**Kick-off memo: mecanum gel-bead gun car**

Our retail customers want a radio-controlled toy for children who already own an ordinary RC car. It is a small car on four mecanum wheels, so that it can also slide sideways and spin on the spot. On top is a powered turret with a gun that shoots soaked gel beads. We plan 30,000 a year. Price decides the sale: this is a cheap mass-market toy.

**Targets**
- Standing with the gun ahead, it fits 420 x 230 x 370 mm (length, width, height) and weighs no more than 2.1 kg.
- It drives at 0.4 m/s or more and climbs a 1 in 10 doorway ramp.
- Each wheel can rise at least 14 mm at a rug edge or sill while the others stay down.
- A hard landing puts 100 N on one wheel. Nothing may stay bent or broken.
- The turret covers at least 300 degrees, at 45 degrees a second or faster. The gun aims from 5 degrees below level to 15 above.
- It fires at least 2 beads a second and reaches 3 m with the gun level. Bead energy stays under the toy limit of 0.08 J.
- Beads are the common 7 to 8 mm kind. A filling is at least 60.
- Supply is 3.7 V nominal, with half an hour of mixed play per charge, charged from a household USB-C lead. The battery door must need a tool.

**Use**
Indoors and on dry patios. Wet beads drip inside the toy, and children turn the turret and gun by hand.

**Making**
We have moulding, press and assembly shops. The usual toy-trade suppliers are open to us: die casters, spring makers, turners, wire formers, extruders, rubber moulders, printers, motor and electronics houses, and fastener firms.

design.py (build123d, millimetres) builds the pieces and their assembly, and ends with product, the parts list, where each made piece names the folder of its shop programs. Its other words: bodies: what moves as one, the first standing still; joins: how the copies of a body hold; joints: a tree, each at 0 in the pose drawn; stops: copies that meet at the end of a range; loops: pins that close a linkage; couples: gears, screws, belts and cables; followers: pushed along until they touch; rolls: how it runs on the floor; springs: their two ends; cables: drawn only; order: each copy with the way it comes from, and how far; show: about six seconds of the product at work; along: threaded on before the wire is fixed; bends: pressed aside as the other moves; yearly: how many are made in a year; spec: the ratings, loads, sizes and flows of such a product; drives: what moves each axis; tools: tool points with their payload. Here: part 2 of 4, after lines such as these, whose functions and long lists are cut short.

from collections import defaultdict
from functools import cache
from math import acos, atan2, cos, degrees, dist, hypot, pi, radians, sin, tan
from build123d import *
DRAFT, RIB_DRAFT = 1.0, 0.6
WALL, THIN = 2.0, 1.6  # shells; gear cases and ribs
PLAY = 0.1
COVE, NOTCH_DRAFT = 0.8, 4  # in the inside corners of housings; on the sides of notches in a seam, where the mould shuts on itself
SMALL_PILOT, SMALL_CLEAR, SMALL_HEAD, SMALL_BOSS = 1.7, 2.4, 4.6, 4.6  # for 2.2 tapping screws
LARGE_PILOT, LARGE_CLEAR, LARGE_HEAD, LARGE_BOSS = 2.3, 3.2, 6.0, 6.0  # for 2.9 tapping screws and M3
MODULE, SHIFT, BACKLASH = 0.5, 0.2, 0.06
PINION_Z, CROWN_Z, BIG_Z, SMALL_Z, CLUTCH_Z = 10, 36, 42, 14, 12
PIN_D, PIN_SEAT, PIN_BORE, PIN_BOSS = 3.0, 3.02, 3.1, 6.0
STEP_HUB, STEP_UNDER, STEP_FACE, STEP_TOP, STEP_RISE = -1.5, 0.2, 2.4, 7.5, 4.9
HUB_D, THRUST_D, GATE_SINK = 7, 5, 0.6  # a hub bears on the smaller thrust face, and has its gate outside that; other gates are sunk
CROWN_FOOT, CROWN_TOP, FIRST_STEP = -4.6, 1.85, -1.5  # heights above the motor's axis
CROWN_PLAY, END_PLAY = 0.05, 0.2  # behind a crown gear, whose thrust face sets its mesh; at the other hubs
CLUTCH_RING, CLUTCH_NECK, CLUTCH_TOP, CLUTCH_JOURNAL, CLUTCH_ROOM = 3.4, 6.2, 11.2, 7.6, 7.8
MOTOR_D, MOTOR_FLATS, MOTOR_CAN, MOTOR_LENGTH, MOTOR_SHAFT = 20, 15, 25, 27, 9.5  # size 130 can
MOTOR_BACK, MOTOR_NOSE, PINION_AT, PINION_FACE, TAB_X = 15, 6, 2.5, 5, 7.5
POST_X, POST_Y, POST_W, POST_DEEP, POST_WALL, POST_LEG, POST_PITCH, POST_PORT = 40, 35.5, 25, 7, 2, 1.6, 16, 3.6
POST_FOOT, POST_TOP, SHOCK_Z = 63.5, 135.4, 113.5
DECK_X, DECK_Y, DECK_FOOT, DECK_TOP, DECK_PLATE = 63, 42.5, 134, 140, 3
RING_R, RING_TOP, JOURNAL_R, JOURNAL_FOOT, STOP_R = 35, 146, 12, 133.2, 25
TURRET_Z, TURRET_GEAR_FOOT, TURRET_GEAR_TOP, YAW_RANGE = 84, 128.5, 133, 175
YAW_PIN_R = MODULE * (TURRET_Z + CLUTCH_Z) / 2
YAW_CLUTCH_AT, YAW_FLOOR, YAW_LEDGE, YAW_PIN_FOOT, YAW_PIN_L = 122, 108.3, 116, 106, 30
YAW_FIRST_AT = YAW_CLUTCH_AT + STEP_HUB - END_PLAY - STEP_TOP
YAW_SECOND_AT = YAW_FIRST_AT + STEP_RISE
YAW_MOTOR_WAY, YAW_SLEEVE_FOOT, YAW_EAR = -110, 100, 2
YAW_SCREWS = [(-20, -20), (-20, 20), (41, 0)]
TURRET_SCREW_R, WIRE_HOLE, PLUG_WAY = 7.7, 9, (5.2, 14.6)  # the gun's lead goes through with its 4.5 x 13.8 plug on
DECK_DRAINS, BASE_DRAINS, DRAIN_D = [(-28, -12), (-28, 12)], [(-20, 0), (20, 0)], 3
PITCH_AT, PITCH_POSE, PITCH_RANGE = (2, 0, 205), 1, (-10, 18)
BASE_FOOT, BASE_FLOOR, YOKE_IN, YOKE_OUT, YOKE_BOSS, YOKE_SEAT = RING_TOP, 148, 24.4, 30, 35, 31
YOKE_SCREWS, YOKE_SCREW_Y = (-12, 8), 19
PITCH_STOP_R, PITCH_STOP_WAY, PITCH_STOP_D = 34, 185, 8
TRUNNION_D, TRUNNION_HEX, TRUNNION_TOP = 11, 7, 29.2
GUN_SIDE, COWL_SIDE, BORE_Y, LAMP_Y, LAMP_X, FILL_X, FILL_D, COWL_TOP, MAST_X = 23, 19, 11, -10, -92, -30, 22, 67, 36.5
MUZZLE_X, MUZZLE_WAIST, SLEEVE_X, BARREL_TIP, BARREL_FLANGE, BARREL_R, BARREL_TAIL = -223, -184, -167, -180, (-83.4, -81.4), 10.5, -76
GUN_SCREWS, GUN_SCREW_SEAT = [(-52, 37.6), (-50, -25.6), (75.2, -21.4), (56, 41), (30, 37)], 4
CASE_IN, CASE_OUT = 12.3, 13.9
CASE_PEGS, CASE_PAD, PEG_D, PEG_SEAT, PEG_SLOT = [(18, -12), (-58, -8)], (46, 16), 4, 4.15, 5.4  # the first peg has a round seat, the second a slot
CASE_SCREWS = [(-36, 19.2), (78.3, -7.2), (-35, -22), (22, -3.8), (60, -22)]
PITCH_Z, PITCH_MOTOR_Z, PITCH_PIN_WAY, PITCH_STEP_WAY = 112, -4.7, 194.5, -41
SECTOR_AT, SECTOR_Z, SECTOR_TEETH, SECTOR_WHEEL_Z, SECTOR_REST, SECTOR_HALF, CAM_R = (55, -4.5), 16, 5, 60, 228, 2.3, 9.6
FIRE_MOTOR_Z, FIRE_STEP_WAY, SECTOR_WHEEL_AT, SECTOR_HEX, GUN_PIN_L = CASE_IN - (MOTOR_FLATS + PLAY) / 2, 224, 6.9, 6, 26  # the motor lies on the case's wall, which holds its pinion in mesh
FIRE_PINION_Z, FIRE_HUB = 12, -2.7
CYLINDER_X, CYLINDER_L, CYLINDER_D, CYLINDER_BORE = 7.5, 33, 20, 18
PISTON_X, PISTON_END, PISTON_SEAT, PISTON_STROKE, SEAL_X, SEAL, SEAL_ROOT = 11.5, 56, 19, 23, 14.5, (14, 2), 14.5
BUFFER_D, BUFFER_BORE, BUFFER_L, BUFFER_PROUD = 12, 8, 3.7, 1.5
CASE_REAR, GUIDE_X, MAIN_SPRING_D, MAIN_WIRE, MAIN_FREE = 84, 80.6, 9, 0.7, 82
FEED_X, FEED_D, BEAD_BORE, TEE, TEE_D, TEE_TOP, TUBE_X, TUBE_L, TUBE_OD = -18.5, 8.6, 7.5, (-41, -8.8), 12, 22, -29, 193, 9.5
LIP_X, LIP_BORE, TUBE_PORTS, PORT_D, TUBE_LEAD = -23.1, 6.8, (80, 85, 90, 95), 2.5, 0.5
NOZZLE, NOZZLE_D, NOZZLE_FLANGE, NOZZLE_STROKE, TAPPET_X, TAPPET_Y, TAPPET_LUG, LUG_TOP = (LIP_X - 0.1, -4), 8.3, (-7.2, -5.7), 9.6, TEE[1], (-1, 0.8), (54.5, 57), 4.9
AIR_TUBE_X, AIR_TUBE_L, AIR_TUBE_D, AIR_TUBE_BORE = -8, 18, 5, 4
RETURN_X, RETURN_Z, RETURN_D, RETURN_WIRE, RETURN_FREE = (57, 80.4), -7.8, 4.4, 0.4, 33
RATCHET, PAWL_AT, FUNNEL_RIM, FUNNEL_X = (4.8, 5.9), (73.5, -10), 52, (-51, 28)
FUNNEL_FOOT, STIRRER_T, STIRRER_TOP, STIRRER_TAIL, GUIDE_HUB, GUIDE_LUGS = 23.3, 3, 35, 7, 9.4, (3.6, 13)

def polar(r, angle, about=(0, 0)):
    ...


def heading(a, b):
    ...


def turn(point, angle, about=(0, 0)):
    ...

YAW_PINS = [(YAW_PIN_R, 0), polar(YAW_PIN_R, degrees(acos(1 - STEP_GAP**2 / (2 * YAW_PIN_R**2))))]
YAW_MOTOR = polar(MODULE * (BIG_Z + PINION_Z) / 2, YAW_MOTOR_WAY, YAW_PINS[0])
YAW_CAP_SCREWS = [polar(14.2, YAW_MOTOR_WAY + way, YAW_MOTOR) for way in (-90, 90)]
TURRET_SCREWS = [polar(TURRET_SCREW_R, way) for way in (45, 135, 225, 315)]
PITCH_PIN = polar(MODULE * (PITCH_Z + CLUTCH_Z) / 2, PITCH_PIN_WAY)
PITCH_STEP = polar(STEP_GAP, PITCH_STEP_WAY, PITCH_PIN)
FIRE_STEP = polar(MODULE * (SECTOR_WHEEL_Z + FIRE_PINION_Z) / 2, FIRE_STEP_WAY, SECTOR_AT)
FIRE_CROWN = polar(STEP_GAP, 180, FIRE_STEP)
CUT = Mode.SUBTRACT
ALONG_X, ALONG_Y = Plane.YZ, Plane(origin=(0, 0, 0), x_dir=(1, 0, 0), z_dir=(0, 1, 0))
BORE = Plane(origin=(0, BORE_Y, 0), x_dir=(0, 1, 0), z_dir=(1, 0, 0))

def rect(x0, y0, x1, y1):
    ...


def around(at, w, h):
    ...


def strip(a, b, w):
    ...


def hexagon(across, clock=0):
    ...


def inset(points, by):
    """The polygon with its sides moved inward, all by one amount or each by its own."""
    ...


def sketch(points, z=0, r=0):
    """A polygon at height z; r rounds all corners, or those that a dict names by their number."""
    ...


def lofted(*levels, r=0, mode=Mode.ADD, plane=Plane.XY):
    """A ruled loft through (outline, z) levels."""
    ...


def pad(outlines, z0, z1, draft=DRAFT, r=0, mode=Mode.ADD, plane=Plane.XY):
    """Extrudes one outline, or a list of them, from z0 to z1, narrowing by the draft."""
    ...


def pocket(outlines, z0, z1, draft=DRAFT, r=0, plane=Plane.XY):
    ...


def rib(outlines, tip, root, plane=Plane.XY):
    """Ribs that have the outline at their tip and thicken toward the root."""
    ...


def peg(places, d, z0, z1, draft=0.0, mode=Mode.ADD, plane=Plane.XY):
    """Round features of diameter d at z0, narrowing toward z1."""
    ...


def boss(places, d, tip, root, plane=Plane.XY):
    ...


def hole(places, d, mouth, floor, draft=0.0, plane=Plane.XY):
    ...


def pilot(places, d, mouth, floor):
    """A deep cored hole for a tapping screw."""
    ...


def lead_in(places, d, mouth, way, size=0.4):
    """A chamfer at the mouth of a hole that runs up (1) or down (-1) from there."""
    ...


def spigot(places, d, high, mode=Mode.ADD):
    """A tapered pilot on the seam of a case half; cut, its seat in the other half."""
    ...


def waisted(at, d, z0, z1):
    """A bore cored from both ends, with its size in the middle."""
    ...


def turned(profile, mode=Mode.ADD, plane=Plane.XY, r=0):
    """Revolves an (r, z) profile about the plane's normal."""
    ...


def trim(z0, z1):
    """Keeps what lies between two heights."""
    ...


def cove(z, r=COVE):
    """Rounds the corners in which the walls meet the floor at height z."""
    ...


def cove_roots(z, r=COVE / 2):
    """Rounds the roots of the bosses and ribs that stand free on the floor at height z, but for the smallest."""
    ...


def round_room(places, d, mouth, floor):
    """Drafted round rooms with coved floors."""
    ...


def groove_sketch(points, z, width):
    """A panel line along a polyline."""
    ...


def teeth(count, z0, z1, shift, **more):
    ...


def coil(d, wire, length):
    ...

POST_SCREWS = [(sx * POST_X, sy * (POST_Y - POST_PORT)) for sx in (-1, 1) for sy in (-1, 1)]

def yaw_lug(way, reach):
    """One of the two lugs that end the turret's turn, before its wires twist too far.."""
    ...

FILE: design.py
def make_deck():
    plate, under = rect(-DECK_X, -DECK_Y, DECK_X, DECK_Y), DECK_TOP - DECK_PLATE
    sockets = [around((x, y / abs(y) * (POST_Y - POST_DEEP / 2)), POST_W + 0.4, POST_DEEP + 0.4) for x, y in POST_SCREWS]
    lattice = [strip((sx * a, sy * b), (sx * c, sy * d), 1.2) for sx in (-1, 1) for sy in (-1, 1) for a, b, c, d in ((45, 0, 62, 20), (27, 27.5, 62, 20))]
    lattice += [strip((-25, 0), (-62, 0), 1.2), strip((45, 0), (62, 0), 1.2)] + [strip((-26.5, sy * 32), (26.5, sy * 32), 1.2) for sy in (-1, 1)]
    lattice += [strip((-25, 0), (-45, sy * 22.5), 1.2) for sy in (-1, 1)]
    with BuildPart() as deck:
        pad(plate, DECK_FOOT, DECK_TOP, r=1.5)
        pocket(inset(plate, WALL), DECK_FOOT, under)
        rib(lattice, DECK_FOOT + 0.6, under)
        rib([inset(s, -1.3) for s in sockets], DECK_FOOT, under)
        pocket(sockets, DECK_FOOT, POST_TOP)
        boss((0, 0), 2 * (JOURNAL_R + WALL), JOURNAL_FOOT, under)
        boss(YAW_SCREWS, SMALL_BOSS, DECK_FOOT, under)
        boss(YAW_PINS[0], PIN_BOSS, YAW_CLUTCH_AT + CLUTCH_TOP + 0.2, under)
        boss(YAW_PINS[1], PIN_BOSS - 1.2, YAW_SECOND_AT + STEP_TOP + 0.2, under)
        turned([(RING_R - 2.2, DECK_TOP), (RING_R, DECK_TOP), (RING_R - 0.15, RING_TOP), (RING_R - 2.05, RING_TOP)])
        peg((0, 0), 2 * (JOURNAL_R + WALL), DECK_TOP, RING_TOP - 1, DRAFT)
        pad(yaw_lug(0, RING_R - 1.5), DECK_TOP, RING_TOP - 1, 0.5)
        hole((0, 0), 2 * JOURNAL_R + 0.2, JOURNAL_FOOT, RING_TOP, -0.5)
        pocket([turn(corner, heading((0, 0), YAW_PINS[1])) for corner in rect(YAW_PIN_R - 4, -4, YAW_PIN_R - 1, 4)], 120, TURRET_GEAR_TOP + 0.6, RIB_DRAFT)  # the turret gear's teeth pass 1.1 from the bare pin
        hole(YAW_PINS, PIN_SEAT, 120, YAW_PIN_FOOT + YAW_PIN_L + 0.3)
        lead_in(YAW_PINS[0], PIN_SEAT, YAW_CLUTCH_AT + CLUTCH_TOP + END_PLAY, 1)
        hole(DECK_DRAINS, DRAIN_D, under, DECK_TOP)  # ahead of the control box
        hole(YAW_SCREWS, SMALL_PILOT, DECK_FOOT, DECK_TOP - 0.9)
        hole(POST_SCREWS, LARGE_HEAD, DECK_TOP, under, DRAFT)
        hole(POST_SCREWS, LARGE_CLEAR, POST_TOP, under)
    return deck.part


# ---------------------------------------------------------------- yaw drive

YAW_MOTOR_PLANE = Plane(origin=(*YAW_MOTOR, 0), x_dir=(*polar(1, YAW_MOTOR_WAY + 90), 0), z_dir=(0, 0, 1))
MOTOR_TAIL_Z = YAW_FLOOR - MOTOR_CAN


def motor_socket(mouth, floor):
    """A drafted room for the can of a size 130 motor, flats and all."""
    w, h, lean = MOTOR_D / 2 + 0.05, MOTOR_FLATS / 2 + 0.05, abs(mouth - floor) * tan(radians(RIB_DRAFT))
    flats = [(w, -2.5), (w, 2.5), (w - 2.6, h), (2.6 - w, h), (-w, 2.5), (-w, -2.5), (2.6 - w, -h), (w - 2.6, -h)]
    lofted((flats, floor), (inset(flats, -lean), mouth), mode=CUT, plane=YAW_MOTOR_PLANE)


def make_yaw_case():
    drum, lobe, floor = MODULE * TURRET_Z + 2.6, MODULE * BIG_Z + 2.6, YAW_FLOOR + THIN
    spout = hypot(*PLUG_WAY)
    with BuildPart() as case:
        peg((0, 0), drum + 2 * THIN, DECK_FOOT, YAW_LEDGE, RIB_DRAFT)
        peg(YAW_PINS, lobe + 2 * THIN, DECK_FOOT, YAW_FLOOR, RIB_DRAFT)
        peg(YAW_MOTOR, 24.4, DECK_FOOT, YAW_SLEEVE_FOOT, RIB_DRAFT)
        pad([strip(polar(21, heading((0, 0), at)), polar(hypot(*at) + 3.5, heading((0, 0), at)), 8) for at in YAW_SCREWS], DECK_FOOT, DECK_FOOT - YAW_EAR, r=3)
        peg(YAW_CAP_SCREWS, 5.4, DECK_FOOT, YAW_SLEEVE_FOOT, 0.5)
        boss(YAW_PINS, PIN_BOSS, YAW_PIN_FOOT - 1.2, YAW_FLOOR)
        peg((0, 0), spout + 2 * THIN, YAW_LEDGE, YAW_FLOOR + 1, DRAFT)
        round_room([(0, 0)], drum, DECK_FOOT, YAW_LEDGE + THIN)
        round_room(YAW_PINS, lobe, DECK_FOOT, floor)
        round_room([YAW_MOTOR], 21.2, DECK_FOOT, floor)
        for at, z in zip(YAW_PINS, (YAW_FIRST_AT, YAW_SECOND_AT)):
            boss(at, THRUST_D, z + STEP_HUB - PLAY, floor)
        hole(YAW_PINS, PIN_SEAT, DECK_FOOT, YAW_PIN_FOOT)
        motor_socket(YAW_SLEEVE_FOOT, YAW_FLOOR)
        hole(YAW_MOTOR, 6.5, YAW_FLOOR, floor)
        hole((0, 0), spout, YAW_LEDGE + THIN, YAW_FLOOR + 1, DRAFT)
        hole(YAW_SCREWS, SMALL_CLEAR, DECK_FOOT, DECK_FOOT - YAW_EAR)
        hole(YAW_CAP_SCREWS, SMALL_PILOT, YAW_SLEEVE_FOOT, YAW_SLEEVE_FOOT + 7)
    return case.part


def motor_cap_skin():
    with BuildPart() as skin:
        peg(YAW_MOTOR, 23.6, YAW_SLEEVE_FOOT, MOTOR_TAIL_Z - 1.5, DRAFT)
    return skin.part


def motor_cap_ways():
    """The two windows over the motor's flats."""
    with BuildPart() as ways:
        pad(around((0, 0), 14, 30), YAW_SLEEVE_FOOT, MOTOR_TAIL_Z + 6, NOTCH_DRAFT, plane=YAW_MOTOR_PLANE)
    return ways.part


def make_motor_cap():
    skin, ways = motor_cap_skin(), motor_cap_ways()
    with BuildPart() as cap:
        add(skin)
        pad(around((0, 0), 35, 6.4), YAW_SLEEVE_FOOT, YAW_SLEEVE_FOOT - THIN, r=3, plane=YAW_MOTOR_PLANE)
        motor_socket(YAW_SLEEVE_FOOT, MOTOR_TAIL_Z)
        add(ways, mode=CUT)
        hole(YAW_MOTOR, 10.4, MOTOR_TAIL_Z, MOTOR_TAIL_Z - 1.5)
        pocket(around((0, 0), 18, 4), MOTOR_TAIL_Z, MOTOR_TAIL_Z - 1.5, plane=YAW_MOTOR_PLANE)
        hole(YAW_CAP_SCREWS, SMALL_CLEAR, YAW_SLEEVE_FOOT, YAW_SLEEVE_FOOT - THIN)
    return cap.part


TURRET_WEB = TURRET_GEAR_FOOT + WALL


def wire_way(z0, z1):
    hole((0, 0), WIRE_HOLE, z0, z1, -DRAFT)
    pocket(around((0, 0), *PLUG_WAY), z0, z1, -DRAFT)


def make_turret_gear():
    """Gear, journal and retainer in one."""
    with BuildPart() as gear:
        teeth(TURRET_Z, TURRET_GEAR_FOOT, TURRET_GEAR_TOP, -SHIFT)
        turned([(JOURNAL_R + 2, TURRET_WEB), (18, TURRET_WEB), (18.1, TURRET_GEAR_TOP), (JOURNAL_R + 1.9, TURRET_GEAR_TOP)], CUT)
        peg((0, 0), 2 * JOURNAL_R, TURRET_GEAR_TOP, BASE_FOOT, 0.5)
        hole((0, 0), 2 * (TURRET_SCREW_R + 2.4), TURRET_WEB, BASE_FOOT, -RIB_DRAFT)
        wire_way(TURRET_GEAR_FOOT, TURRET_WEB)
        hole(TURRET_SCREWS, SMALL_CLEAR, TURRET_GEAR_FOOT, TURRET_WEB)
    return gear.part


YOKE_FEET = [(PITCH_AT[0] + x, side * YOKE_SCREW_Y) for side in (-1, 1) for x in YOKE_SCREWS]


def make_turret_base():
    top, side, kerb = 162, YOKE_IN - 0.2, BASE_FLOOR + 4
    with BuildPart() as base:
        peg((0, 0), 2 * RING_R, BASE_FOOT, top, DRAFT)
        pad(rect(-40, -side, 40, side), BASE_FOOT, top, mode=Mode.INTERSECT)
        round_room([(0, 0)], 2 * (RING_R - WALL - 0.05), top, BASE_FLOOR)
        pocket([(-36, 155), (-22, 161), (-18, 161), (20, BASE_FLOOR + 1.2), (40, BASE_FLOOR + 1.2), (40, 170), (-36, 170)], -40, 40, 0, plane=Plane.XZ)  # low at the rear for the gun's keel
        boss(TURRET_SCREWS, 4.5, TURRET_WEB, BASE_FOOT)
        pad(yaw_lug(180, RING_R - 2.7), BASE_FOOT, DECK_TOP + 1.5, 0.5)
        peg((0, 0), WIRE_HOLE + 2 * THIN, BASE_FLOOR, kerb, DRAFT)  # keeps drips out of the wires' way
        pad(inset(around((0, 0), *PLUG_WAY), -THIN), BASE_FLOOR, kerb, r=THIN)
        wire_way(BASE_FOOT, kerb)
        hole(BASE_DRAINS, DRAIN_D, BASE_FOOT, BASE_FLOOR)
        pilot(TURRET_SCREWS, SMALL_PILOT, TURRET_WEB, BASE_FOOT - 2)
        hole(YOKE_FEET, LARGE_CLEAR, BASE_FOOT, BASE_FLOOR)
    return base.part


# ---------------------------------------------------------------- yoke

YOKE_FOOT = BASE_FOOT + 0.3 - PITCH_AT[2]
YOKE = [(-26.5, YOKE_FOOT), (16.5, YOKE_FOOT), (24.5, -33), (26.5, -22), (31.5, -18), (30.5, 4), (34.5, 9), (19.5, 20), (14.5, 17.5), (-16, 17.5), (-19, 22), (-38, 22), (-50, -3.5), (-39.5, -24), (-23, -25), (-19, -31)]
YOKE_BEVELS = [1] * (len(YOKE) - 2) + [2, 2.8]  # broad down the leg's front
SHIELD = [(-46, -3.5), (-38, -12.5), (-14.5, -11), (-11.5, 0), (-19, 20), (-36.5, 20)]
SHIELD_TOP = [(-42, -2), (-37.5, -8.5), (-18, -8), (-15, -0.5), (-22.5, 17.5), (-35, 17)]
SHOULDER = [(11, 8), (21.5, 0.5), (32.5, 9), (19, 18.5)]
PANEL_LINES = [[(-37, -22.5), (-34.5, -14.5), (-13, -14), (-10, -16.5)], [(-21.5, -24), (-11, -20), (-5, -10)], [(-17.5, -32), (-1, -31.5), (1, -20.5), (8.5, -18.5), (12, -6), (29, -1)],
               [(-21.5, -45), (2.5, -44), (8, -25), (14, -23.5), (16, -14), (30, -13.5)], [(-22.5, -48.5), (5.5, -47), (12, -30), (18.5, -28), (24, -28.5)], [(-1, 16), (0.3, 15), (0.3, 10.5)]]
YOKE_PAD_Y = BASE_FLOOR - PITCH_AT[2]


@cache
def make_yoke_near():
    inside, bevel = YOKE_OUT - WALL, YOKE_OUT - 1
    with BuildPart() as yoke:
        lofted((YOKE, YOKE_IN), (inset(YOKE, 0.1), bevel), (inset(YOKE, YOKE_BEVELS), YOKE_OUT))
        lofted((SHIELD, YOKE_OUT), (SHIELD_TOP, YOKE_OUT + 4))
        pad(SHOULDER, YOKE_OUT, YOKE_OUT + 1.8, 35)
        turned([(0, YOKE_OUT), (10, YOKE_OUT), (9.8, YOKE_OUT + 1.5), (8.8, YOKE_OUT + 1.7), (8.6, YOKE_BOSS - 0.8), (7.8, YOKE_BOSS), (0, YOKE_BOSS)])
        extrude([groove_sketch(line, YOKE_OUT, 1) for line in PANEL_LINES], 0.6, dir=(0, 0, -1), mode=CUT)
        pocket(inset(YOKE, WALL), YOKE_IN, inside)
        cove(inside, WALL / 2)
        lofted((inset(SHIELD, 1.6), inside), (inset(SHIELD_TOP, 1.4), YOKE_OUT + 2), mode=CUT)
        for end, side, root in zip(PITCH_RANGE, (1, -1), (inside, YOKE_OUT + 2)):  # the gun's peg meets these, and the pinion stays on its sector
            block = around((PITCH_STOP_R - 0.5, side * (PITCH_STOP_D / 2 + 1.2)), 7, 2.4)
            rib([turn(corner, PITCH_STOP_WAY - PITCH_POSE - end) for corner in block], YOKE_IN, root + 0.4)
        boss((0, 0), TRUNNION_D, YOKE_IN, inside)
        turned([(5.8, inside), (8, inside), (7.1, YOKE_BOSS - WALL), (6, YOKE_BOSS - WALL)], CUT)
        pocket(hexagon(TRUNNION_HEX + 0.14), YOKE_IN, TRUNNION_TOP, 0.5)
        lead_in((0, 0), TRUNNION_HEX, YOKE_IN, 1, 0.8)
        hole((0, 0), 9, YOKE_BOSS, YOKE_SEAT, DRAFT)
        hole((0, 0), LARGE_CLEAR, TRUNNION_TOP, YOKE_SEAT)
        for x in YOKE_SCREWS:  # feet that the base's screws go into
            pad(rect(x - 3, YOKE_PAD_Y, x + 3, YOKE_PAD_Y + 9), inside, YOKE_SCREW_Y + 3, RIB_DRAFT)
            pad(rect(x - 2.95, YOKE_PAD_Y + 0.06, x + 2.95, YOKE_PAD_Y + 8.9), YOKE_SCREW_Y + 3, YOKE_SCREW_Y - 3, RIB_DRAFT)
            hole((x, -YOKE_SCREW_Y), LARGE_PILOT, YOKE_PAD_Y - 1, YOKE_PAD_Y + 10, plane=ALONG_Y)
    return yoke.part


def make_yoke_far():
    return mirror(make_yoke_near(), Plane.XY)


TRUNNION_FLANGE = GUN_SIDE - WALL - 0.3


def trunnion(foot, clock=0):
    """The journal that the gun turns on, and the hexagon that keys it into a yoke arm."""
    peg((0, 0), 15, TRUNNION_FLANGE, foot, DRAFT)
    peg((0, 0), TRUNNION_D, TRUNNION_FLANGE, YOKE_IN)
    pad(hexagon(TRUNNION_HEX, clock), YOKE_IN, TRUNNION_TOP, 0.5)
    hole((0, 0), LARGE_PILOT, TRUNNION_TOP, foot)


def make_trunnion():
    with BuildPart() as stub:
        trunnion(TRUNNION_FLANGE - WALL)
        hole((0, 0), 7.4, TRUNNION_FLANGE - WALL, TRUNNION_FLANGE + 0.6, DRAFT)
    return stub.part


PITCH_FACE, PITCH_TEETH = (14.6, 18.4), 14
PITCH_FIRST = 150  # its first tooth, seen from the far side


def make_pitch_sector():
    span, r = (PITCH_TEETH - 1) * 360 / PITCH_Z, MODULE * PITCH_Z / 2
    with BuildPart() as sector:
        teeth(PITCH_Z, *PITCH_FACE, -SHIFT, teeth=PITCH_TEETH)
        pad([polar(6, -90), polar(r + 6, -2), polar(r + 6, span + 2), polar(6, span + 90)], *PITCH_FACE, 0, mode=Mode.INTERSECT)
        pocket([polar(10, span / 2), polar(r - 4, 3), polar(r - 4, span - 3)], PITCH_FACE[0], PITCH_FACE[0] + 1.8, r=1)
        trunnion(PITCH_FACE[0], -PITCH_FIRST)
        hole((0, 0), 9.6, PITCH_FACE[0], TRUNNION_FLANGE - WALL, DRAFT)
        hole((0, 0), 7.4, PITCH_FACE[0], TRUNNION_FLANGE + 0.6, DRAFT)
    return sector.part


# ---------------------------------------------------------------- gun

BODY = [(-76, 30), (-83.5, -7), (-76, -20), (83, -20), (92, -3), (92, 15), (83, 30)]
BELLY = [(-77, -10), (-64, -33), (77, -33), (84.5, -10)]
KEEL = [(23, -26), (33, -38), (70, -38), (74, -26)]
BODY_BEVELS, BELLY_BEVELS = [3.4, 3, 4, 3, 3.4, 2.4, 1.2], [3, 9, 2.5, 1]
COWL = [(-62, 31.5), (68, 31.5), (73, 45), (70.5, 49.5), (22, COWL_TOP - 3.2), (-10, COWL_TOP), (-48.5, COWL_TOP), (-65.5, 39)]
COWL_ARCS, COWL_BEVELS = {4: 150, 5: 150}, [2.4, 2.6, 2.6, 2.6, 2.6, 2.6, 4.4, 2.6]
CHIN = [(-74.5, -14), (-77, -23), (-72.5, -27), (-60, -27), (-60, -14)]
NECK = rect(-60, 24, 66, 38)
LABEL = [(-50.5, 40.5), (39.5, 37.5), (44.5, 51.5), (5, 59.8), (-39.5, 62)]
POD = [(56, 0), (60, -10.5), (70, -10), (91, -2.5), (91, 14.5), (71, 25.5), (57, 22)]
POD_TOP = [(63, 0), (64, -8), (69, -8), (89.5, -1.5), (89.5, 13.5), (68, 23), (64, 21)]
DARTS = [([(-69.5, 19), (-49, 14.5), (-48, 24.5)], (-52.5, 20)), ([(-53, 0.5), (-73, 5.5), (-75, -5)], (-71.5, 0.5))]
LAMP = Plane(origin=(0, LAMP_Y, 0), x_dir=(0, 1, 0), z_dir=(1, 0, 0))
SIGHT = Plane(origin=(0, 32.6, 0), x_dir=(0, 1, 0), z_dir=(1, 0, 0))
MAST = Plane(origin=(MAST_X, 0, 0), x_dir=(1, 0, 0), z_dir=(0, 1, 0))
MAST_FOOT, MAST_KEY, WIRE_SLOT, SPOUT_X, GUN_SPIGOT = 63, (59.8, 61.4), (-13, -6), (3, 10.3), 5.4
GUN_WAYS_END = rect(LAMP_X - 4, -40, 95, COWL_TOP + 2)  # just outside the skin


def gun_layer(wall, *levels, r=0):
    """A loft through (outline, z) levels; inside a wall, its floor is coved with half the wall."""
    layer = Solid.make_loft([sketch(points, z, r).outer_wire() for points, z in levels], ruled=True)
    add(layer.fillet(wall / 2, layer.edges().group_by(Axis.Z)[-1]) if wall else layer)


def gun_layers(wall):
    """Body, belly, keel, cowl, chin and neck of the near half: the skin, or with a wall the room inside."""
    for outline, bevels, shoulder, side in ((BODY, BODY_BEVELS, 19, GUN_SIDE), (BELLY, BELLY_BEVELS, 16.5, 21.3)):
        gun_layer(wall, (inset(outline, wall), 0), (inset(outline, wall + 0.3), shoulder - wall * 0.65), (inset(outline, [b + wall * 0.6 for b in bevels]), side - wall))
    gun_layer(wall, (inset(COWL, wall), 0), (inset(COWL, wall + 0.3), COWL_SIDE - 4 - wall / 2), (inset(COWL, [b + wall * 0.7 for b in COWL_BEVELS]), COWL_SIDE - wall), r=COWL_ARCS)
    for outline, side in ((KEEL, 12.5), (CHIN, 16), (NECK, 16.2)):
        gun_layer(wall, (inset(outline, wall), 0), (inset(outline, wall + (side - wall) * tan(radians(DRAFT))), side - wall))

@cache
def gun_skin():
    with BuildPart() as disc:  # the raised round behind the yoke arm
        peg((0, 0), 53, GUN_SIDE, GUN_SIDE + 1, 30)
        pocket(rect(-30, -30, 30, -15.5), GUN_SIDE, GUN_SIDE + 1, 0)
    with BuildPart() as skin:
        gun_layers(0)
        pad([(-75.5, 26), (-78.5, 26), (-84.5, -3), (-81.5, -3)], 0, 15.5, 2)  # mantlet
        turned([(0, -86), (12.2, -86), (14, -82.5), (14, -76), (0, -76)], plane=BORE)
        turned([(0, LAMP_X - 1.5), (5, LAMP_X - 1.5), (6.5, LAMP_X + 2), (7, -78), (0, -78)], plane=LAMP)
        turned([(0, -78), (3.6, -78), (4.4, -77), (4.4, -61), (0, -61)], plane=SIGHT)
        peg((0, 0), 13, 56, MAST_FOOT, plane=MAST)
        pad([(-66, -29), (-63.5, -34), (-58, -34), (-58, -29)], 0, 15, 2)
        pad([(-82.5, -5.5), (-85, -6.5), (-78.5, -19), (-75.5, -18.5)], 0, 9, 2)  # plinth under the lamp
        rib(rect(-58.5, -28.5, 74.5, -26.5), 20.1, 18)  # strake along the belly
        rib(rect(-59.6, -27.5, -58, -20.5), 22.2, 18.5)  # and the band that ends it at the chin
        trim(0, 40)
        add(disc.part)
        peg(polar(PITCH_STOP_R, PITCH_STOP_WAY), PITCH_STOP_D, GUN_SIDE, YOKE_OUT - WALL - 0.5, DRAFT)
        lofted((POD, 19), (inset(POD, 0.3), GUN_SIDE + 1), (POD_TOP, GUN_SIDE + 6))
        for y in (3, 12):
            lofted((rect(64.5, y - 2.2, 88, y + 1.2), GUN_SIDE + 6), (rect(66, y - 1.2, 87, y + 0.2), GUN_SIDE + 7.2))
        pad([[(43.5, 8.4), (57, 9.4), (58, 21.5), (43, 17)], [(47, -5), (57.5, -7.5), (57, 8.4), (43.7, 7.4)]], GUN_SIDE, GUN_SIDE + 2.2, 30)
        for base, peak in DARTS:
            lofted((base, GUN_SIDE), ([(peak[0] + (x - peak[0]) / 12, peak[1] + (y - peak[1]) / 12) for x, y in base], GUN_SIDE + 2.4))
        pocket(LABEL, COWL_SIDE, COWL_SIDE - 0.8, 15, r={3: 150})
        pad(strip((-62.5, 44), (-51, 63), 1.4), 0, 11)  # field for the front label
    return skin.part


@cache
def gun_ways():
    """The half bores and notches in the seam, each run on past the skin."""
    front, top, bottom = LAMP_X - 8, COWL_TOP + 6, -44
    with BuildPart() as ways:
        turned([(0, front), (BARREL_R + 0.02, front), (BARREL_R + 0.02, -87), (BARREL_R + 0.1, BARREL_FLANGE[0] - 0.05), (11.9, BARREL_FLANGE[0] - 0.05), (11.9, BARREL_FLANGE[1] + 0.05),
                (BARREL_R + 0.1, BARREL_FLANGE[1] + 0.05), (BARREL_R + 0.02, -73), (0, -73)], plane=BORE)
        turned([(0, front), (2.55, front), (2.55, LAMP_X + 0.95), (3, LAMP_X + 0.95), (3, LAMP_X + 2.05), (2.2, LAMP_X + 2.05), (2.2, LAMP_X + 4), (4.6, LAMP_X + 4), (4.8, -74), (0, -74)], plane=LAMP)
        peg((0, 0), 4.2, front, -77, plane=SIGHT)
        peg((0, 0), 4.5, 54, top, plane=MAST)
        peg((FILL_X, 0), FILL_D, COWL_TOP - 3, top, plane=ALONG_Y)
        pad(rect(WIRE_SLOT[0], bottom, WIRE_SLOT[1], -30), 0, 3, NOTCH_DRAFT)
        pad(rect(SPOUT_X[0] + 0.3, bottom, SPOUT_X[1] - 0.3, -29), 0, 15, NOTCH_DRAFT)  # drain under the gutter's spout
        pad(rect(62, bottom, 66, -35), 0, 1.5, NOTCH_DRAFT)  # and one in the keel
    return ways.part


@cache
def gun_shell():
    """What both halves share, drawn as the near one."""
    skin, ways, wall, slot_way = gun_skin(), gun_ways(), GUN_SIDE - WALL, heading(*CASE_PEGS)
    slot = strip(*[polar(side * PEG_SLOT / 2, slot_way, CASE_PEGS[1]) for side in (-1, 1)], PEG_SEAT)
    with BuildPart() as inner:
        rib([rect(FUNNEL_X[1] + 0.3, FUNNEL_RIM - 2.5, FUNNEL_X[1] + 1.7, 63), rect(-62, FUNNEL_RIM - 2.9, FUNNEL_X[0] + 1, FUNNEL_RIM - 1.9)], 0, wall)
        for x0, x1, tip in ((-60, FUNNEL_X[0] + 2.6, 0), (FUNNEL_X[1] - 2.6, FUNNEL_X[1] + 1, 0), (-60, FUNNEL_X[1] + 1, 13.6)):  # an eave all round the hopper drips into the funnel
            rib(rect(x0, FUNNEL_RIM + 0.25, x1, FUNNEL_RIM + 1.6), tip, wall)
        rib([around((CASE_REAR + 4, BORE_Y + side * 3.4), 6.6, 1.3) for side in (-1, 1)], 1.15, GUN_SIDE + 5)  # keep the spring guide from turning
        rib(rect(-72.4, 4.9, -71, 29), 0, wall + 1)  # aims the inner barrel at the muzzle
        boss([CASE_PEGS[0], CASE_PAD], 7, CASE_OUT, wall + 1)
        pad(inset(slot, -1.4), CASE_OUT, wall + 1, -RIB_DRAFT, 3.4)
        boss(GUN_SCREWS, LARGE_HEAD + 2.2, 0, wall + 1)
        trim(0, 40)
    with BuildPart() as room:
        gun_layers(WALL)
        lofted((inset(POD, 3.4), 19), (inset(POD, 3.6), GUN_SIDE), (inset(POD_TOP, 2.4), GUN_SIDE + 4))
        add(inner.part, mode=CUT)
    with BuildPart() as shell:
        add(skin)
        add(room.part, mode=CUT)
        cove_roots(wall, WALL / 4)
        add(ways, mode=CUT)
        hole((0, 0), TUBE_OD + 0.15, -73, -70, plane=BORE)
        hole((0, 0), 5, -75, -60, plane=SIGHT)
        pocket(rect(MAST_X - 4.1, MAST_KEY[0] - 0.05, MAST_X + 4.1, MAST_KEY[1] + 0.05), 0, 2.6)
        hole((0, 0), TRUNNION_D + 0.2, wall, GUN_SIDE + 1)
        hole(polar(PITCH_STOP_R, PITCH_STOP_WAY), PITCH_STOP_D - 2 * WALL, wall, YOKE_OUT - 2 * WALL - 0.5, DRAFT)
        hole([CASE_PEGS[0], CASE_PAD], PEG_SEAT, CASE_OUT, wall, 0.5)
        pocket(slot, CASE_OUT, wall, 0.5, PEG_D / 2)
    return shell.part


def make_gun_shell_near():
    blank = gun_shell()
    with BuildPart() as shell:
        add(blank)
        spigot(GUN_SCREWS, GUN_SPIGOT, -1.5)
        for at in GUN_SCREWS:
            pilot(at, LARGE_PILOT, -1.5, 16 if at[1] > 0 else 18.4)  # the cowl is narrower than the belly
    return shell.part


def make_gun_shell_far():
    blank = mirror(gun_shell(), Plane.XY)
    with BuildPart() as shell:
        add(blank)
        boss(PITCH_PIN, 2.4, GUN_PIN_L / 2 - YAW_PIN_L - 0.3, WALL - GUN_SIDE)  # keeps the pitch pin in its seat
        spigot(GUN_SCREWS, GUN_SPIGOT, -1.5, CUT)
        hole(GUN_SCREWS, LARGE_CLEAR, 0, -GUN_SCREW_SEAT)
        hole(GUN_SCREWS, LARGE_HEAD - 0.2, -GUN_SCREW_SEAT, -GUN_SIDE - 1, -0.5)
    return shell.part


def make_barrel():
    """Z along the bore, as the gun's X."""
    front, rear = BARREL_FLANGE
    tip_r = BARREL_R - (front - BARREL_TIP) * tan(radians(0.5))
    with BuildPart() as barrel:
        turned([(BARREL_R - 0.06, BARREL_TAIL), (BARREL_R, rear), (11.7, rear), (11.7, front), (BARREL_R, front), (tip_r, BARREL_TIP), (tip_r - WALL, BARREL_TIP), (BARREL_R - WALL + 0.1, BARREL_TAIL)])
        pocket(rect(11.7 - GATE_SINK, -6, 13, 6), front, rear, 0)  # a flat on the flange for the gate
    return barrel.part


def make_muzzle():
    """A funnelled socket inside its face centres the end of the inner barrel."""
    bore, inside = TUBE_OD / 2 + 0.05, MUZZLE_X + WALL
    seat = BARREL_R - (BARREL_FLANGE[0] - SLEEVE_X) * tan(radians(0.5)) + 0.05
    with BuildPart() as muzzle:
        turned([(bore, MUZZLE_X), (10, MUZZLE_X), (11.9, MUZZLE_X + 3), (12.3, MUZZLE_WAIST), (11, -180), (10.8, SLEEVE_X), (seat, SLEEVE_X), (seat - 0.12, BARREL_TIP), (9.1, BARREL_TIP), (8.7, inside),
                (6.6, inside), (6.5, inside + 3.5), (bore + 1, inside + 3.5), (bore + 0.04, inside + 2)])
        turned([(6.4, MUZZLE_X), (8.4, MUZZLE_X), (8.2, MUZZLE_X + 0.9), (6.6, MUZZLE_X + 0.9)], CUT)
        pad([strip(polar(6, way), polar(8.8, way), 1.4) for way in (0, 90, 180, 270)], MUZZLE_X + 1, MUZZLE_X)
    return muzzle.part


def make_antenna():
    """A dummy, soft so that it bends in a fall."""
    top, foot = 121, 72
    screw = (1, top - 10.5)
    with BuildPart() as antenna:
        for side in (1, -1):
            pad([rect(-5, foot, 5, top - 13), rect(-5, top - 12, 5, top - 9), [(-5, top - 8), (5, top - 8), (5, top - 2), (3.2, top), (-3.2, top), (-5, top - 2)]], 0, side * 3)
            pad(rect(-4.5, top - 13.5, 4.5, top - 7.5), 0, side * 2.5)
            pad(rect(-4, MAST_KEY[0], 4, MAST_KEY[1]), 0, side * 2.5)
        peg((0, 0), 4.4, MAST_KEY[0] + 0.5, foot + 0.5, plane=ALONG_Y)
        for y in (MAST_FOOT + 0.05, 66, 69):
            turned([(0, y), (4.5, y + 0.1), (4.5, y + 1.4), (0, y + 1.5)], plane=ALONG_Y)
        pocket(rect(-3.2, foot + 2, 3.2, top - 2), -3, 1.2)  # hollow on the far side
        hole(screw, 4, 3, 2.1, 5)
        peg(screw, 2.8, 2.1, 2.9, 20)  # the head of the screw that joins its halves, moulded on
        pocket([around(screw, 1.6, 0.5), around(screw, 0.5, 1.6)], 2.9, 2.4, 5)
    return antenna.part


def make_fill_cap():  # a soft bung whose bead snaps under the cowl
    neck = FILL_D / 2 - 0.05
    with BuildPart() as cap:
        turned([(0, 1.4), (12.4, 1.4), (13, 0.8), (13, 0), (neck, 0), (neck, -2.4), (neck + 0.55, -2.9), (neck - 0.3, -4.4), (neck - 1.3, -4.4), (neck - 1.4, 0), (0, 0)])
        pad(rect(11.5, -4, 17, 4), 0, 1.3, r=2)
    return cap.part


# Inside of the funnel, as (height, front, rear, near side, far side). The two sides rise in turn, so that no arch of beads finds two like feet
FUNNEL_ROOM = [(25, -22.9, 5, 4.4, 4.4), (26, -23, 5.1, 4.5, 4.5), (37, -34, 5.8, 14, 4.7), (45, -42, 16.3, 14.2, 14.2), (FUNNEL_RIM, FUNNEL_X[0] + 2, FUNNEL_X[1] - 2, 14.4, 14.4)]
FUNNEL_LEVELS = [(rect(front, -near, rear, far), height) for height, front, rear, near, far in FUNNEL_ROOM]


def funnel_skin():
    rim = rect(FUNNEL_X[0], -16.4, FUNNEL_X[1], 16.4)
    with BuildPart() as skin:
        lofted((rim, FUNNEL_RIM), (inset(rim, 0.05), FUNNEL_RIM - THIN))
        lofted((inset(FUNNEL_LEVELS[0][0], -THIN), FUNNEL_FOOT), *[(inset(outline, -THIN), height - 0.7) for outline, height in FUNNEL_LEVELS[1:-1]], (inset(rim, [0.5, 1.4, 0.5, 1.3]), FUNNEL_RIM - THIN))
        peg((FEED_X, 0), TEE_D - 0.1, FUNNEL_FOOT, TEE_TOP, DRAFT)
    return skin.part


def funnel_room():
    with BuildPart() as room:
        lofted(*FUNNEL_LEVELS)
        peg((FEED_X, 0), FEED_D, TEE_TOP, FUNNEL_ROOM[0][0], -DRAFT)
    return room.part


def make_funnel():
    """Z is the gun's Y. Floors of 36 degrees and more fall into a channel one bead wide."""
    skin, room, slot = funnel_skin(), funnel_room(), STIRRER_T / 2 + 0.3
    with BuildPart() as funnel:
        add(skin)
        add(room, mode=CUT)
        pocket(rect(FEED_X, -slot, STIRRER_TAIL + 2, slot), TEE_TOP, STIRRER_TOP + 0.3, 0.5)
    return funnel.part


# ---------------------------------------------------------------- firing unit and pitch drive in one case

CASE = [(-74, -15), (-71, -20), (-42, -21), (-31, -30.4), (52, -30.4), (72, -18), (CASE_REAR, -5), (CASE_REAR, 19), (80, 23), (-40, 23), (-46, 17), (-46, 4.4), (-74, 4.4)]
CASE_CORNERS = {k: 1.2 for k in range(len(CASE)) if k not in (2, 11)}  # the room's hollow corners
PITCH_MOTOR_X, FIRE_MOTOR_X = PITCH_PIN[0] - MOTOR_BACK, FIRE_CROWN[0] - MOTOR_BACK
CYLINDER_END = CYLINDER_X + CYLINDER_L
SECTOR_FOOT, RAIL_TOP, PAWL_FACE = -5.3, -6.6, (3, 6.4)
CAM_LEAD, CAM_CLOSE = -90, (45, -15)  # the cam's leading flank, from the first tooth; where that tooth stands as the nozzle starts and ends closing
GUTTER = [(-14.5, -1.6), (-14.5, -3.9), (SPOUT_X[0], -5), (SPOUT_X[1], -5), (SPOUT_X[1], -1.6), (SPOUT_X[1] - 1.1, -1.6), (SPOUT_X[1] - 1.1, -3.9), (SPOUT_X[0], -3.9), (-13.4, -2.8), (-13.4, -1.6)]
SADDLE_X = RETURN_X[1] - 4.4
PIN_LEAD = 6  # a pin's hole tapers down to its seat at this height


@cache
def case_skin(side):
    with BuildPart() as skin:
        pad(CASE, 0, side * CASE_OUT, RIB_DRAFT)
        peg(CASE_PEGS, PEG_D, side * CASE_OUT, side * (CASE_OUT + 3))
    return skin.part


@cache
def case_ways(side):
    """The half bores and notches in the seam, each run on past the skin."""
    front, top, rear = -50, 26, CASE_REAR + 3
    with BuildPart() as ways:
        peg((0, 0), TUBE_OD + 0.6, front, TEE[0], plane=BORE)
        peg((FEED_X, 0), TEE_D + 0.1, BORE_Y, top, plane=ALONG_Y)
        peg((0, 0), GUIDE_HUB + 0.2, GUIDE_X, rear, plane=BORE)  # the main spring goes in here once the case is shut, and the guide locks behind it
        pad(around((CASE_REAR, BORE_Y), 6, GUIDE_LUGS[1] + 0.6), 0, side * (GUIDE_LUGS[0] / 2 + 0.2), NOTCH_DRAFT)
        pad(rect(TAPPET_X - 0.1, 21, NOZZLE[1] + NOZZLE_STROKE + 0.4, top), 0, side * (STIRRER_T / 2 + 0.2), NOTCH_DRAFT)
        pad([rect(WIRE_SLOT[0], -33, WIRE_SLOT[1], -28), rect(-77, -12, -72, -4)], 0, side * 2, NOTCH_DRAFT)  # wires
    return ways.part


def case_inside(side):
    """Room, cradles and ways that both halves have."""
    floor, top = side * CASE_IN, 22
    pocket(inset(CASE, THIN), 0, floor, RIB_DRAFT, CASE_CORNERS)
    rib([rect(x, -2.6, x + 1.3, top) for x in (12, 30)], 0, floor)  # cylinder and tappet
    rib([rect(x, 3.9, x + 1.3, top) for x in (-32, -11.5)], 0, floor)  # breech, which is the tappet's stop
    cove(floor)
    rib(rect(TEE[0] - 1.3, 3.9, TEE[0], top), 0, floor)  # and the breech's nose
    boss(CASE_SCREWS, SMALL_BOSS, 0, floor)
    rib(rect(CYLINDER_X - 3, 4, CYLINDER_X - 1.6, 18), side * 6.6, floor)
    rib(rect(CYLINDER_END + 0.1, 8, CYLINDER_END + 1.5, 14), side * 9.1, floor)
    rib(rect(CYLINDER_END + 3, BORE_Y + 7.6, GUIDE_X - 4, top), side * 1.15, floor)  # the piston's fin runs between these
    rib(rect(CYLINDER_END + 3, BORE_Y + CYLINDER_BORE / 2 - 0.05, GUIDE_X - 4, top), 0, floor)  # and under this rail
    for (x, y), z in (((PITCH_MOTOR_X, PITCH_PIN[1]), PITCH_MOTOR_Z), ((FIRE_MOTOR_X, FIRE_CROWN[1]), FIRE_MOTOR_Z)):
        flat = z + side * (MOTOR_FLATS / 2 + 0.05)
        stations = (-5, -17) if z < 0 else (-5, -14)
        if abs(flat) < CASE_IN - 0.5:
            rib([rect(x + s, y - 5, x + s + 1.3, y + 5) for s in stations], flat, floor)
        else:
            rib([rect(x + s, y + low, x + s + 1.3, y + high) for s in stations for low, high in ((-12.1, -10.1), (10.1, 11.6))], side, floor)
    hole((0, 0), CYLINDER_D + 0.1, CYLINDER_X - 1.55, CYLINDER_END, plane=BORE)
    hole((0, 0), TEE_D + 0.1, TEE[0], TEE[1], plane=BORE)
    add(case_ways(side), mode=CUT)
    pocket(rect(10, TAPPET_Y[0] - 0.2, 33, TAPPET_Y[1] + 0.2), 0, 3.15 if side > 0 else -9.55, 0.5)
    pocket(rect(10, 0, 33, 3), 0, 3.15 if side > 0 else -4.5, 0.5)  # leaves no feather edge between tappet and cylinder


def make_gear_case_near():
    skin = case_skin(1)
    pins = {PITCH_PIN: PITCH_MOTOR_Z - CROWN_FOOT, PITCH_STEP: PITCH_MOTOR_Z - FIRST_STEP - STEP_HUB, FIRE_CROWN: FIRE_MOTOR_Z + CROWN_TOP, FIRE_STEP: FIRE_MOTOR_Z + FIRST_STEP + STEP_TOP, SECTOR_AT: SECTOR_WHEEL_AT + 3.7}
    with BuildPart() as case:
        add(skin)
        case_inside(1)
        for at, z in pins.items():
            boss(at, THRUST_D, z + (CROWN_PLAY if at == PITCH_PIN else END_PLAY), CASE_IN)
        rib(around((FIRE_MOTOR_X - MOTOR_LENGTH - 0.8, FIRE_CROWN[1]), 1.3, 6), 1, CASE_IN)
        cove_roots(CASE_IN)
        rib([rect(FIRE_MOTOR_X + 0.1, FIRE_CROWN[1] + way * 4.5, FIRE_MOTOR_X + 1.4, FIRE_CROWN[1] + way * 9) for way in (-1, 1)], 1, CASE_IN)  # the motor's face reaches their roots
        seat = RETURN_X[1] + 0.05  # a saddle reaches over the seam, and holds the return spring squeezed while the case is open
        rib([rect(seat, -3.7, seat + 1.4, 3.5), *[rect(SADDLE_X, y, seat + 1, y + 1.2) for y in (-3.7, 2.3)]], RETURN_Z - RETURN_D / 2 - 0.4, CASE_IN)
        rib(rect(seat - 1.6, -0.7, seat + 1, 0.5), RETURN_Z + RETURN_D / 2 + 0.1, CASE_IN)
        rib([rect(seat + 1, -3.7, CASE_REAR - 1, 3.5), rect(SADDLE_X + 0.5, -5.6, CASE_REAR - 1.5, -3)], 0, CASE_IN)
        pocket(rect(SPOUT_X[0] - 0.5, -5.2, SPOUT_X[1] + 0.5, -1.6), CASE_IN, CASE_OUT)
        hole(list(pins), PIN_SEAT, PIN_LEAD, -3, -RIB_DRAFT)
        hole(list(pins), PIN_SEAT, PIN_LEAD, GUN_PIN_L / 2)
        hole(CASE_SCREWS, SMALL_CLEAR, CASE_OUT, 0, -0.5)
        rib(around(PAWL_AT, 5.6, 5.6), PAWL_FACE[1], CASE_IN)
        pocket(around(PAWL_AT, 2.96, 2.96), PAWL_FACE[1], CASE_OUT, 0.5)
    return case.part


def make_gear_case_far():
    skin = case_skin(-1)
    pins = {PITCH_STEP: PITCH_MOTOR_Z - FIRST_STEP - STEP_TOP, FIRE_CROWN: FIRE_MOTOR_Z + CROWN_FOOT, FIRE_STEP: FIRE_MOTOR_Z + FIRST_STEP + FIRE_HUB, SECTOR_AT: SECTOR_FOOT}
    with BuildPart() as case:
        add(skin)
        case_inside(-1)
        for at, z in pins.items():
            boss(at, THRUST_D, z - (CROWN_PLAY if at == FIRE_CROWN else END_PLAY), -CASE_IN)
        rib([rect(RETURN_X[0] + 13, y, SADDLE_X - 0.6, y + 1.2) for y in (-3.8, 2.4)], -4.5, -CASE_IN)  # channel for the return spring
        rib(rect(RETURN_X[0] + 13, -1, RETURN_X[1] - 0.4, 0.8), RETURN_Z - RETURN_D / 2 - 0.2, -CASE_IN)
        rib(rect(TAPPET_LUG[0] - 1, LUG_TOP + 0.2, TAPPET_LUG[1] + NOZZLE_STROKE + 1, LUG_TOP + 1.4), RAIL_TOP, -CASE_IN)  # upper rail
        rib(GUTTER, CASE_IN - 0.2, -CASE_IN)  # under breech and stirrer: it leads their drips over the motor and out through the near wall
        rib(rect(SPOUT_X[0], -4.96, SPOUT_X[1] - 0.04, -3.94), CASE_OUT + 1, CASE_IN - 0.2)
        boss(PAWL_AT, 2.8, PAWL_FACE[0] - 0.2, -CASE_IN)  # keeps the pawl in its seat
        cove_roots(-CASE_IN)
        rib(rect(TAPPET_LUG[0] - 9, TAPPET_Y[0] - 1.4, RETURN_X[0] - 0.5, TAPPET_Y[0] - 0.2), RAIL_TOP, -CASE_IN)  # lower rail; the two take the cam's side thrust on the tappet
        rib([rect(PITCH_MOTOR_X + 0.1, PITCH_PIN[1] + way * 4.5, PITCH_MOTOR_X + 1.4, PITCH_PIN[1] + way * 9) for way in (-1, 1)], -1, -CASE_IN)  # the motor's face reaches their roots
        boss(PITCH_PIN, 11, PITCH_MOTOR_Z - FIRST_STEP - STEP_RISE - CLUTCH_RING - 0.15, -CASE_IN)
        hole(list(pins), PIN_SEAT, -PIN_LEAD, 3, -RIB_DRAFT)
        hole(list(pins), PIN_SEAT, -PIN_LEAD, -GUN_PIN_L / 2 - 0.1)
        hole(PITCH_PIN, CLUTCH_JOURNAL + 0.15, -11, -CASE_OUT)
        hole(CASE_SCREWS, SMALL_PILOT, 0, -8)
    return case.part


def make_sector_wheel():
    with BuildPart() as wheel:
        teeth(SECTOR_WHEEL_Z, 0, 3.4, -SHIFT)
        hole((0, 0), MODULE * SECTOR_WHEEL_Z - 5, 3.4, 1.8, DRAFT)
        peg((0, 0), HUB_D + 1, 1.8, 3.7)
        pad(hexagon(SECTOR_HEX), 0, -SECTOR_WHEEL_AT - 1, 0.5)
        waisted((0, 0), PIN_BORE, -SECTOR_WHEEL_AT - 1, 3.7)
    return wheel.part


def make_sector_gear():
    """Five teeth draw the piston back and let it go. The cam behind them draws the nozzle back, and its ramp eases it shut, at 0.12 m/s, 25 degrees before the shot."""
    above, steps = TAPPET_Y[0] - SECTOR_AT[1], 8
    far, near = (CAM_R**2 - above**2) ** 0.5, 0.3
    lug = [(far + (near - far) * k / steps, above) for k in range(steps + 1)]
    ramp = [turn(at, -CAM_CLOSE[0] - (CAM_CLOSE[1] - CAM_CLOSE[0]) * k / steps) for k, at in enumerate(lug)]
    with BuildPart() as sector:
        teeth(SECTOR_Z, -SECTOR_HALF, SECTOR_HALF, 0, module=1, teeth=SECTOR_TEETH, backlash=0.25)
        with BuildSketch(Plane.XY.offset(-SECTOR_HALF)):
            with BuildLine():
                Polyline(ramp[-1], (0, 0), polar(CAM_R, CAM_LEAD))
                ThreePointArc(polar(CAM_R, CAM_LEAD), polar(CAM_R, CAM_LEAD + 30), ramp[0])
                Spline(*ramp)
            make_face()
        extrude(amount=-SECTOR_FOOT - SECTOR_HALF, dir=(0, 0, -1))
        peg((0, 0), 5.4, -SECTOR_HALF, SECTOR_FOOT)
        pad([polar(r, 267 - SECTOR_REST + 60 * k) for k in range(6) for r in RATCHET[::-1]], SECTOR_HALF, SECTOR_WHEEL_AT, 0.5)
        pocket(hexagon(SECTOR_HEX + 0.1), SECTOR_WHEEL_AT, -1.1, 0.5)
        hole((0, 0), PIN_BORE, SECTOR_FOOT, 0)
    return sector.part


def make_pawl():
    """A leaf that clicks over the ratchet on the sector gear, and stops it from running back."""
    top = SECTOR_AT[1] - RATCHET[0] + 0.25
    with BuildPart() as pawl:
        pad(around(PAWL_AT, 3, 3), PAWL_FACE[1], CASE_OUT, 0.5)
        pad(around(PAWL_AT, 3.8, 3.8), *PAWL_FACE, 0)
        pad(rect(SECTOR_AT[0], top - 1.1, PAWL_AT[0], top), *PAWL_FACE, 0)
    return pawl.part


def make_cylinder():
    with BuildPart() as cylinder:
        peg((0, 0), CYLINDER_D, 0, CYLINDER_L)
        hole((0, 0), CYLINDER_BORE, 0, CYLINDER_L)
        lead_in((0, 0), CYLINDER_BORE, CYLINDER_L, -1, TUBE_LEAD)
    return cylinder.part


def make_cylinder_head():
    """The piston's buffer sits round its hub, and stands proud of hub and rim."""
    plug, seat, hub = CYLINDER_BORE / 2 - 0.04, AIR_TUBE_D / 2 + 0.03, BUFFER_BORE / 2
    floor, rim = PISTON_X - BUFFER_L, PISTON_X - BUFFER_PROUD
    with BuildPart() as head:
        turned([(seat, CYLINDER_X - 1.5), (CYLINDER_D / 2, CYLINDER_X - 1.5), (CYLINDER_D / 2, CYLINDER_X), (plug, CYLINDER_X), (plug, rim - 0.6), (plug - 0.4, rim),
                (7.3, rim), (7.2, floor), (hub, floor), (hub - 0.1, rim), (seat, rim)])
        pocket(rect(CYLINDER_D / 2 - GATE_SINK, -6, CYLINDER_D, 6), CYLINDER_X - 1.5, CYLINDER_X, 0)  # a flat for the gate
    return head.part


def make_piston_buffer():
    """Rubber of 40 Shore A: it takes the piston's blow, which is hardest when the hopper has run empty."""
    with BuildPart() as buffer:
        peg((0, 0), BUFFER_D, 0, BUFFER_L)
        hole((0, 0), BUFFER_BORE, 0, BUFFER_L)
    return buffer.part


def make_air_tube():
    with BuildPart() as tube:
        peg((0, 0), AIR_TUBE_D, 0, AIR_TUBE_L)
        hole((0, 0), AIR_TUBE_BORE, 0, AIR_TUBE_L)
    return tube.part


def make_piston():
    """X along the bore, from the bore's axis; the rack lies under the skirt."""
    head, groove, line = CYLINDER_BORE / 2 - 0.15, SEAL[1] * 0.65, SECTOR_AT[1] + SECTOR_Z / 2 - BORE_Y
    first = SECTOR_AT[0] - 2.4
    rack = [(first - pi * k + dx, line + dy) for k in range(SECTOR_TEETH) for tip in [0.4 if k == 1 else 1]  # the second tooth is short: the sector's first passes under it
            for dx, dy in ((1.15, 1.25), (0.69 - 0.36 * tip, -tip), (0.36 * tip - 0.69, -tip), (-1.15, 1.25))]
    with BuildPart() as piston:
        turned([(0, PISTON_X), (head - 0.5, PISTON_X), (head, PISTON_X + 0.5), (head, SEAL_X - groove), (SEAL_ROOT / 2, SEAL_X - groove), (SEAL_ROOT / 2, SEAL_X + groove), (head, SEAL_X + groove), (head, PISTON_X + 6),
                (6, PISTON_X + 6), (6, PISTON_END), (0, PISTON_END)], plane=ALONG_X)
        for side in (1, -1):  # vents let the air at the ring; they stay clear of the groove's root, on which it seals
            pocket(rect(PISTON_X - 1, -1, SEAL_X, 1), side * (SEAL_ROOT / 2 + 0.3), side * CYLINDER_BORE / 2, -DRAFT)
        pad(rack + [(rack[-1][0], -5), (rack[0][0], -5)], -2, 2, 0)
        pad(rect(PISTON_X + 6, 5.5, PISTON_END, head - 0.05), -1, 1, 0)
        fillet([e for e in piston.edges().filter_by(Axis.X) if e.length > PISTON_END / 2 and 5.5 < e.center().Y < 6], 0.5)  # the fin's root
        hole((0, 0), MAIN_SPRING_D + 1, PISTON_END, PISTON_SEAT, 0.5, ALONG_X)
        hole((0, 0), MAIN_SPRING_D - 2 * MAIN_WIRE, PISTON_SEAT, PISTON_X + 2, 0.5, ALONG_X)
    return piston.part


def make_spring_guide():
    """A bayonet: turned a quarter by its ears, it bears with two lugs on the case's rear wall."""
    with BuildPart() as guide:
        turned([(0, 52), (2.4, 52), (3.2, 53.5), (3.6, GUIDE_X), (GUIDE_HUB / 2, GUIDE_X), (GUIDE_HUB / 2 - 0.04, CASE_REAR), (0, CASE_REAR)])
        pad(around((0, 0), *GUIDE_LUGS), GUIDE_X, CASE_REAR - THIN - 0.08)
        pad([around((side * 3.4, 0), 2, 2) for side in (-1, 1)], CASE_REAR, CASE_REAR + 3)
        hole((0, 0), 4.4, CASE_REAR, 54, DRAFT)
    return guide.part


def make_main_spring():
    return coil(MAIN_SPRING_D, MAIN_WIRE, GUIDE_X - PISTON_SEAT)


def make_return_spring():
    return coil(RETURN_D, RETURN_WIRE, RETURN_X[1] - RETURN_X[0])


def make_nozzle():
    """Its land slides on the air tube; the return spring seats its tip on the bead lip with 2 N, against less than 0.5 N of air.
    It carries the stirrer: at each shot a wedge lifts the beads in the funnel's channel, and a finger sweeps over the throat."""
    r, land, (front, rear), throat = NOZZLE_D / 2, AIR_TUBE_D / 2 + 0.07, NOZZLE_FLANGE, FEED_X + FEED_D / 2
    stem, root = TAPPET_X + 0.3, BORE_Y + 3.4
    stirrer = [(stem, root), (NOZZLE[1], root), (NOZZLE[1], FUNNEL_FOOT), (STIRRER_TAIL, FUNNEL_FOOT), (STIRRER_TAIL, STIRRER_TOP), (-6, STIRRER_TOP), (-18.5, 46.5), (-21, 45), (-9, 31), (throat, 25.3), (throat, FUNNEL_FOOT), (stem, FUNNEL_FOOT)]
    with BuildPart() as nozzle:
        turned([(land + 0.14, NOZZLE[0]), (r - 0.2, NOZZLE[0]), (r, NOZZLE[0] + 0.4), (r, front), (5.5, front), (5.5, rear), (r, rear), (r, NOZZLE[1]), (land, NOZZLE[1]), (land, AIR_TUBE_X)], plane=BORE)
        for side in (1, -1):
            pad(stirrer, 0, side * STIRRER_T / 2, r=dict.fromkeys((6, 7, 8, 9), 1))
    return nozzle.part


def make_tappet():
    """Z is the gun's Y, and Y the gun's far side. The fork holds the nozzle's flange."""
    low, high = TAPPET_Y
    cheeks = [rect(TAPPET_X, -3, NOZZLE_FLANGE[0] - 0.05, 6), rect(NOZZLE_FLANGE[1] + 0.05, -3, NOZZLE[1] - 0.2, 6)]
    with BuildPart() as tappet:
        pad([(TAPPET_X, -3), (35, -3), (35, 6.4), (TAPPET_LUG[0], 6.4), (TAPPET_LUG[0], 3), (TAPPET_LUG[1], 3), (TAPPET_LUG[1], 9.4), (TAPPET_X, 9.4)], low, high, 0)
        pad(cheeks, high, BORE_Y, 0.5)
        pad(rect(TAPPET_LUG[0], 3, TAPPET_LUG[1], 9.4), high, LUG_TOP, 0.5)
        pad(rect(TAPPET_LUG[1], -RETURN_Z - 1.4, RETURN_X[1] - NOZZLE_STROKE - 0.8, -RETURN_Z + 1.4), low, high, 0)
        hole((0, BORE_Y), NOZZLE_D + 0.15, TAPPET_X, NOZZLE[1], plane=ALONG_X)
    return tappet.part


FEED = Plane(origin=(0, 0, FEED_X), x_dir=(0, 1, 0), z_dir=(1, 0, 0))


def make_breech():
    """Z along the bore, X up the feed pipe."""
    r, bore = TEE_D / 2, NOZZLE_D / 2 + 0.1
    with BuildPart() as breech:
        turned([(0, TEE[0]), (r - 0.16, TEE[0]), (r + 0.02, FEED_X), (r - 0.08, TEE[1]), (0, TEE[1])])
        peg((0, 0), TEE_D - 0.1, 0, TEE_TOP - BORE_Y, plane=FEED)
        turned([(0, TEE[0]), (TUBE_OD / 2 + 0.17, TEE[0]), (TUBE_OD / 2 + 0.01, LIP_X), (bore + 0.05, LIP_X), (bore, FEED_X), (bore + 0.1, TEE[1]), (0, TEE[1])], CUT)
        hole((0, 0), FEED_D, TEE_TOP - BORE_Y, 0, 0.5, FEED)
    return breech.part

def make_bead_lip():
    """A soft sleeve: it stops the fed bead from rolling on, leads it up to the bore, grips it until the air comes, and seals on the nozzle."""
    outer, land = TUBE_OD / 2, LIP_BORE / 2
    with BuildPart() as lip:
        turned([(outer, LIP_X), (outer, TUBE_X), (BEAD_BORE / 2, TUBE_X), (land, TUBE_X + 2), (land, LIP_X - 0.6), (land + 0.5, LIP_X)])
    return lip.part


def make_inner_barrel():
    with BuildPart() as tube:
        peg((0, 0), TUBE_OD, 0, TUBE_L)
        hole((0, 0), BEAD_BORE, 0, TUBE_L)
        lead_in((0, 0), BEAD_BORE, TUBE_L, -1, TUBE_LEAD)
        hole([(0, TUBE_L - at) for at in TUBE_PORTS], PORT_D, -TUBE_OD, TUBE_OD, plane=Plane.XZ)
    return tube.part


# ---------------------------------------------------------------- bought parts


def cross_recess(top, across):
    pocket([around((0, 0), across, across / 4), around((0, 0), across / 4, across)], top, top - across * 0.4, 10)
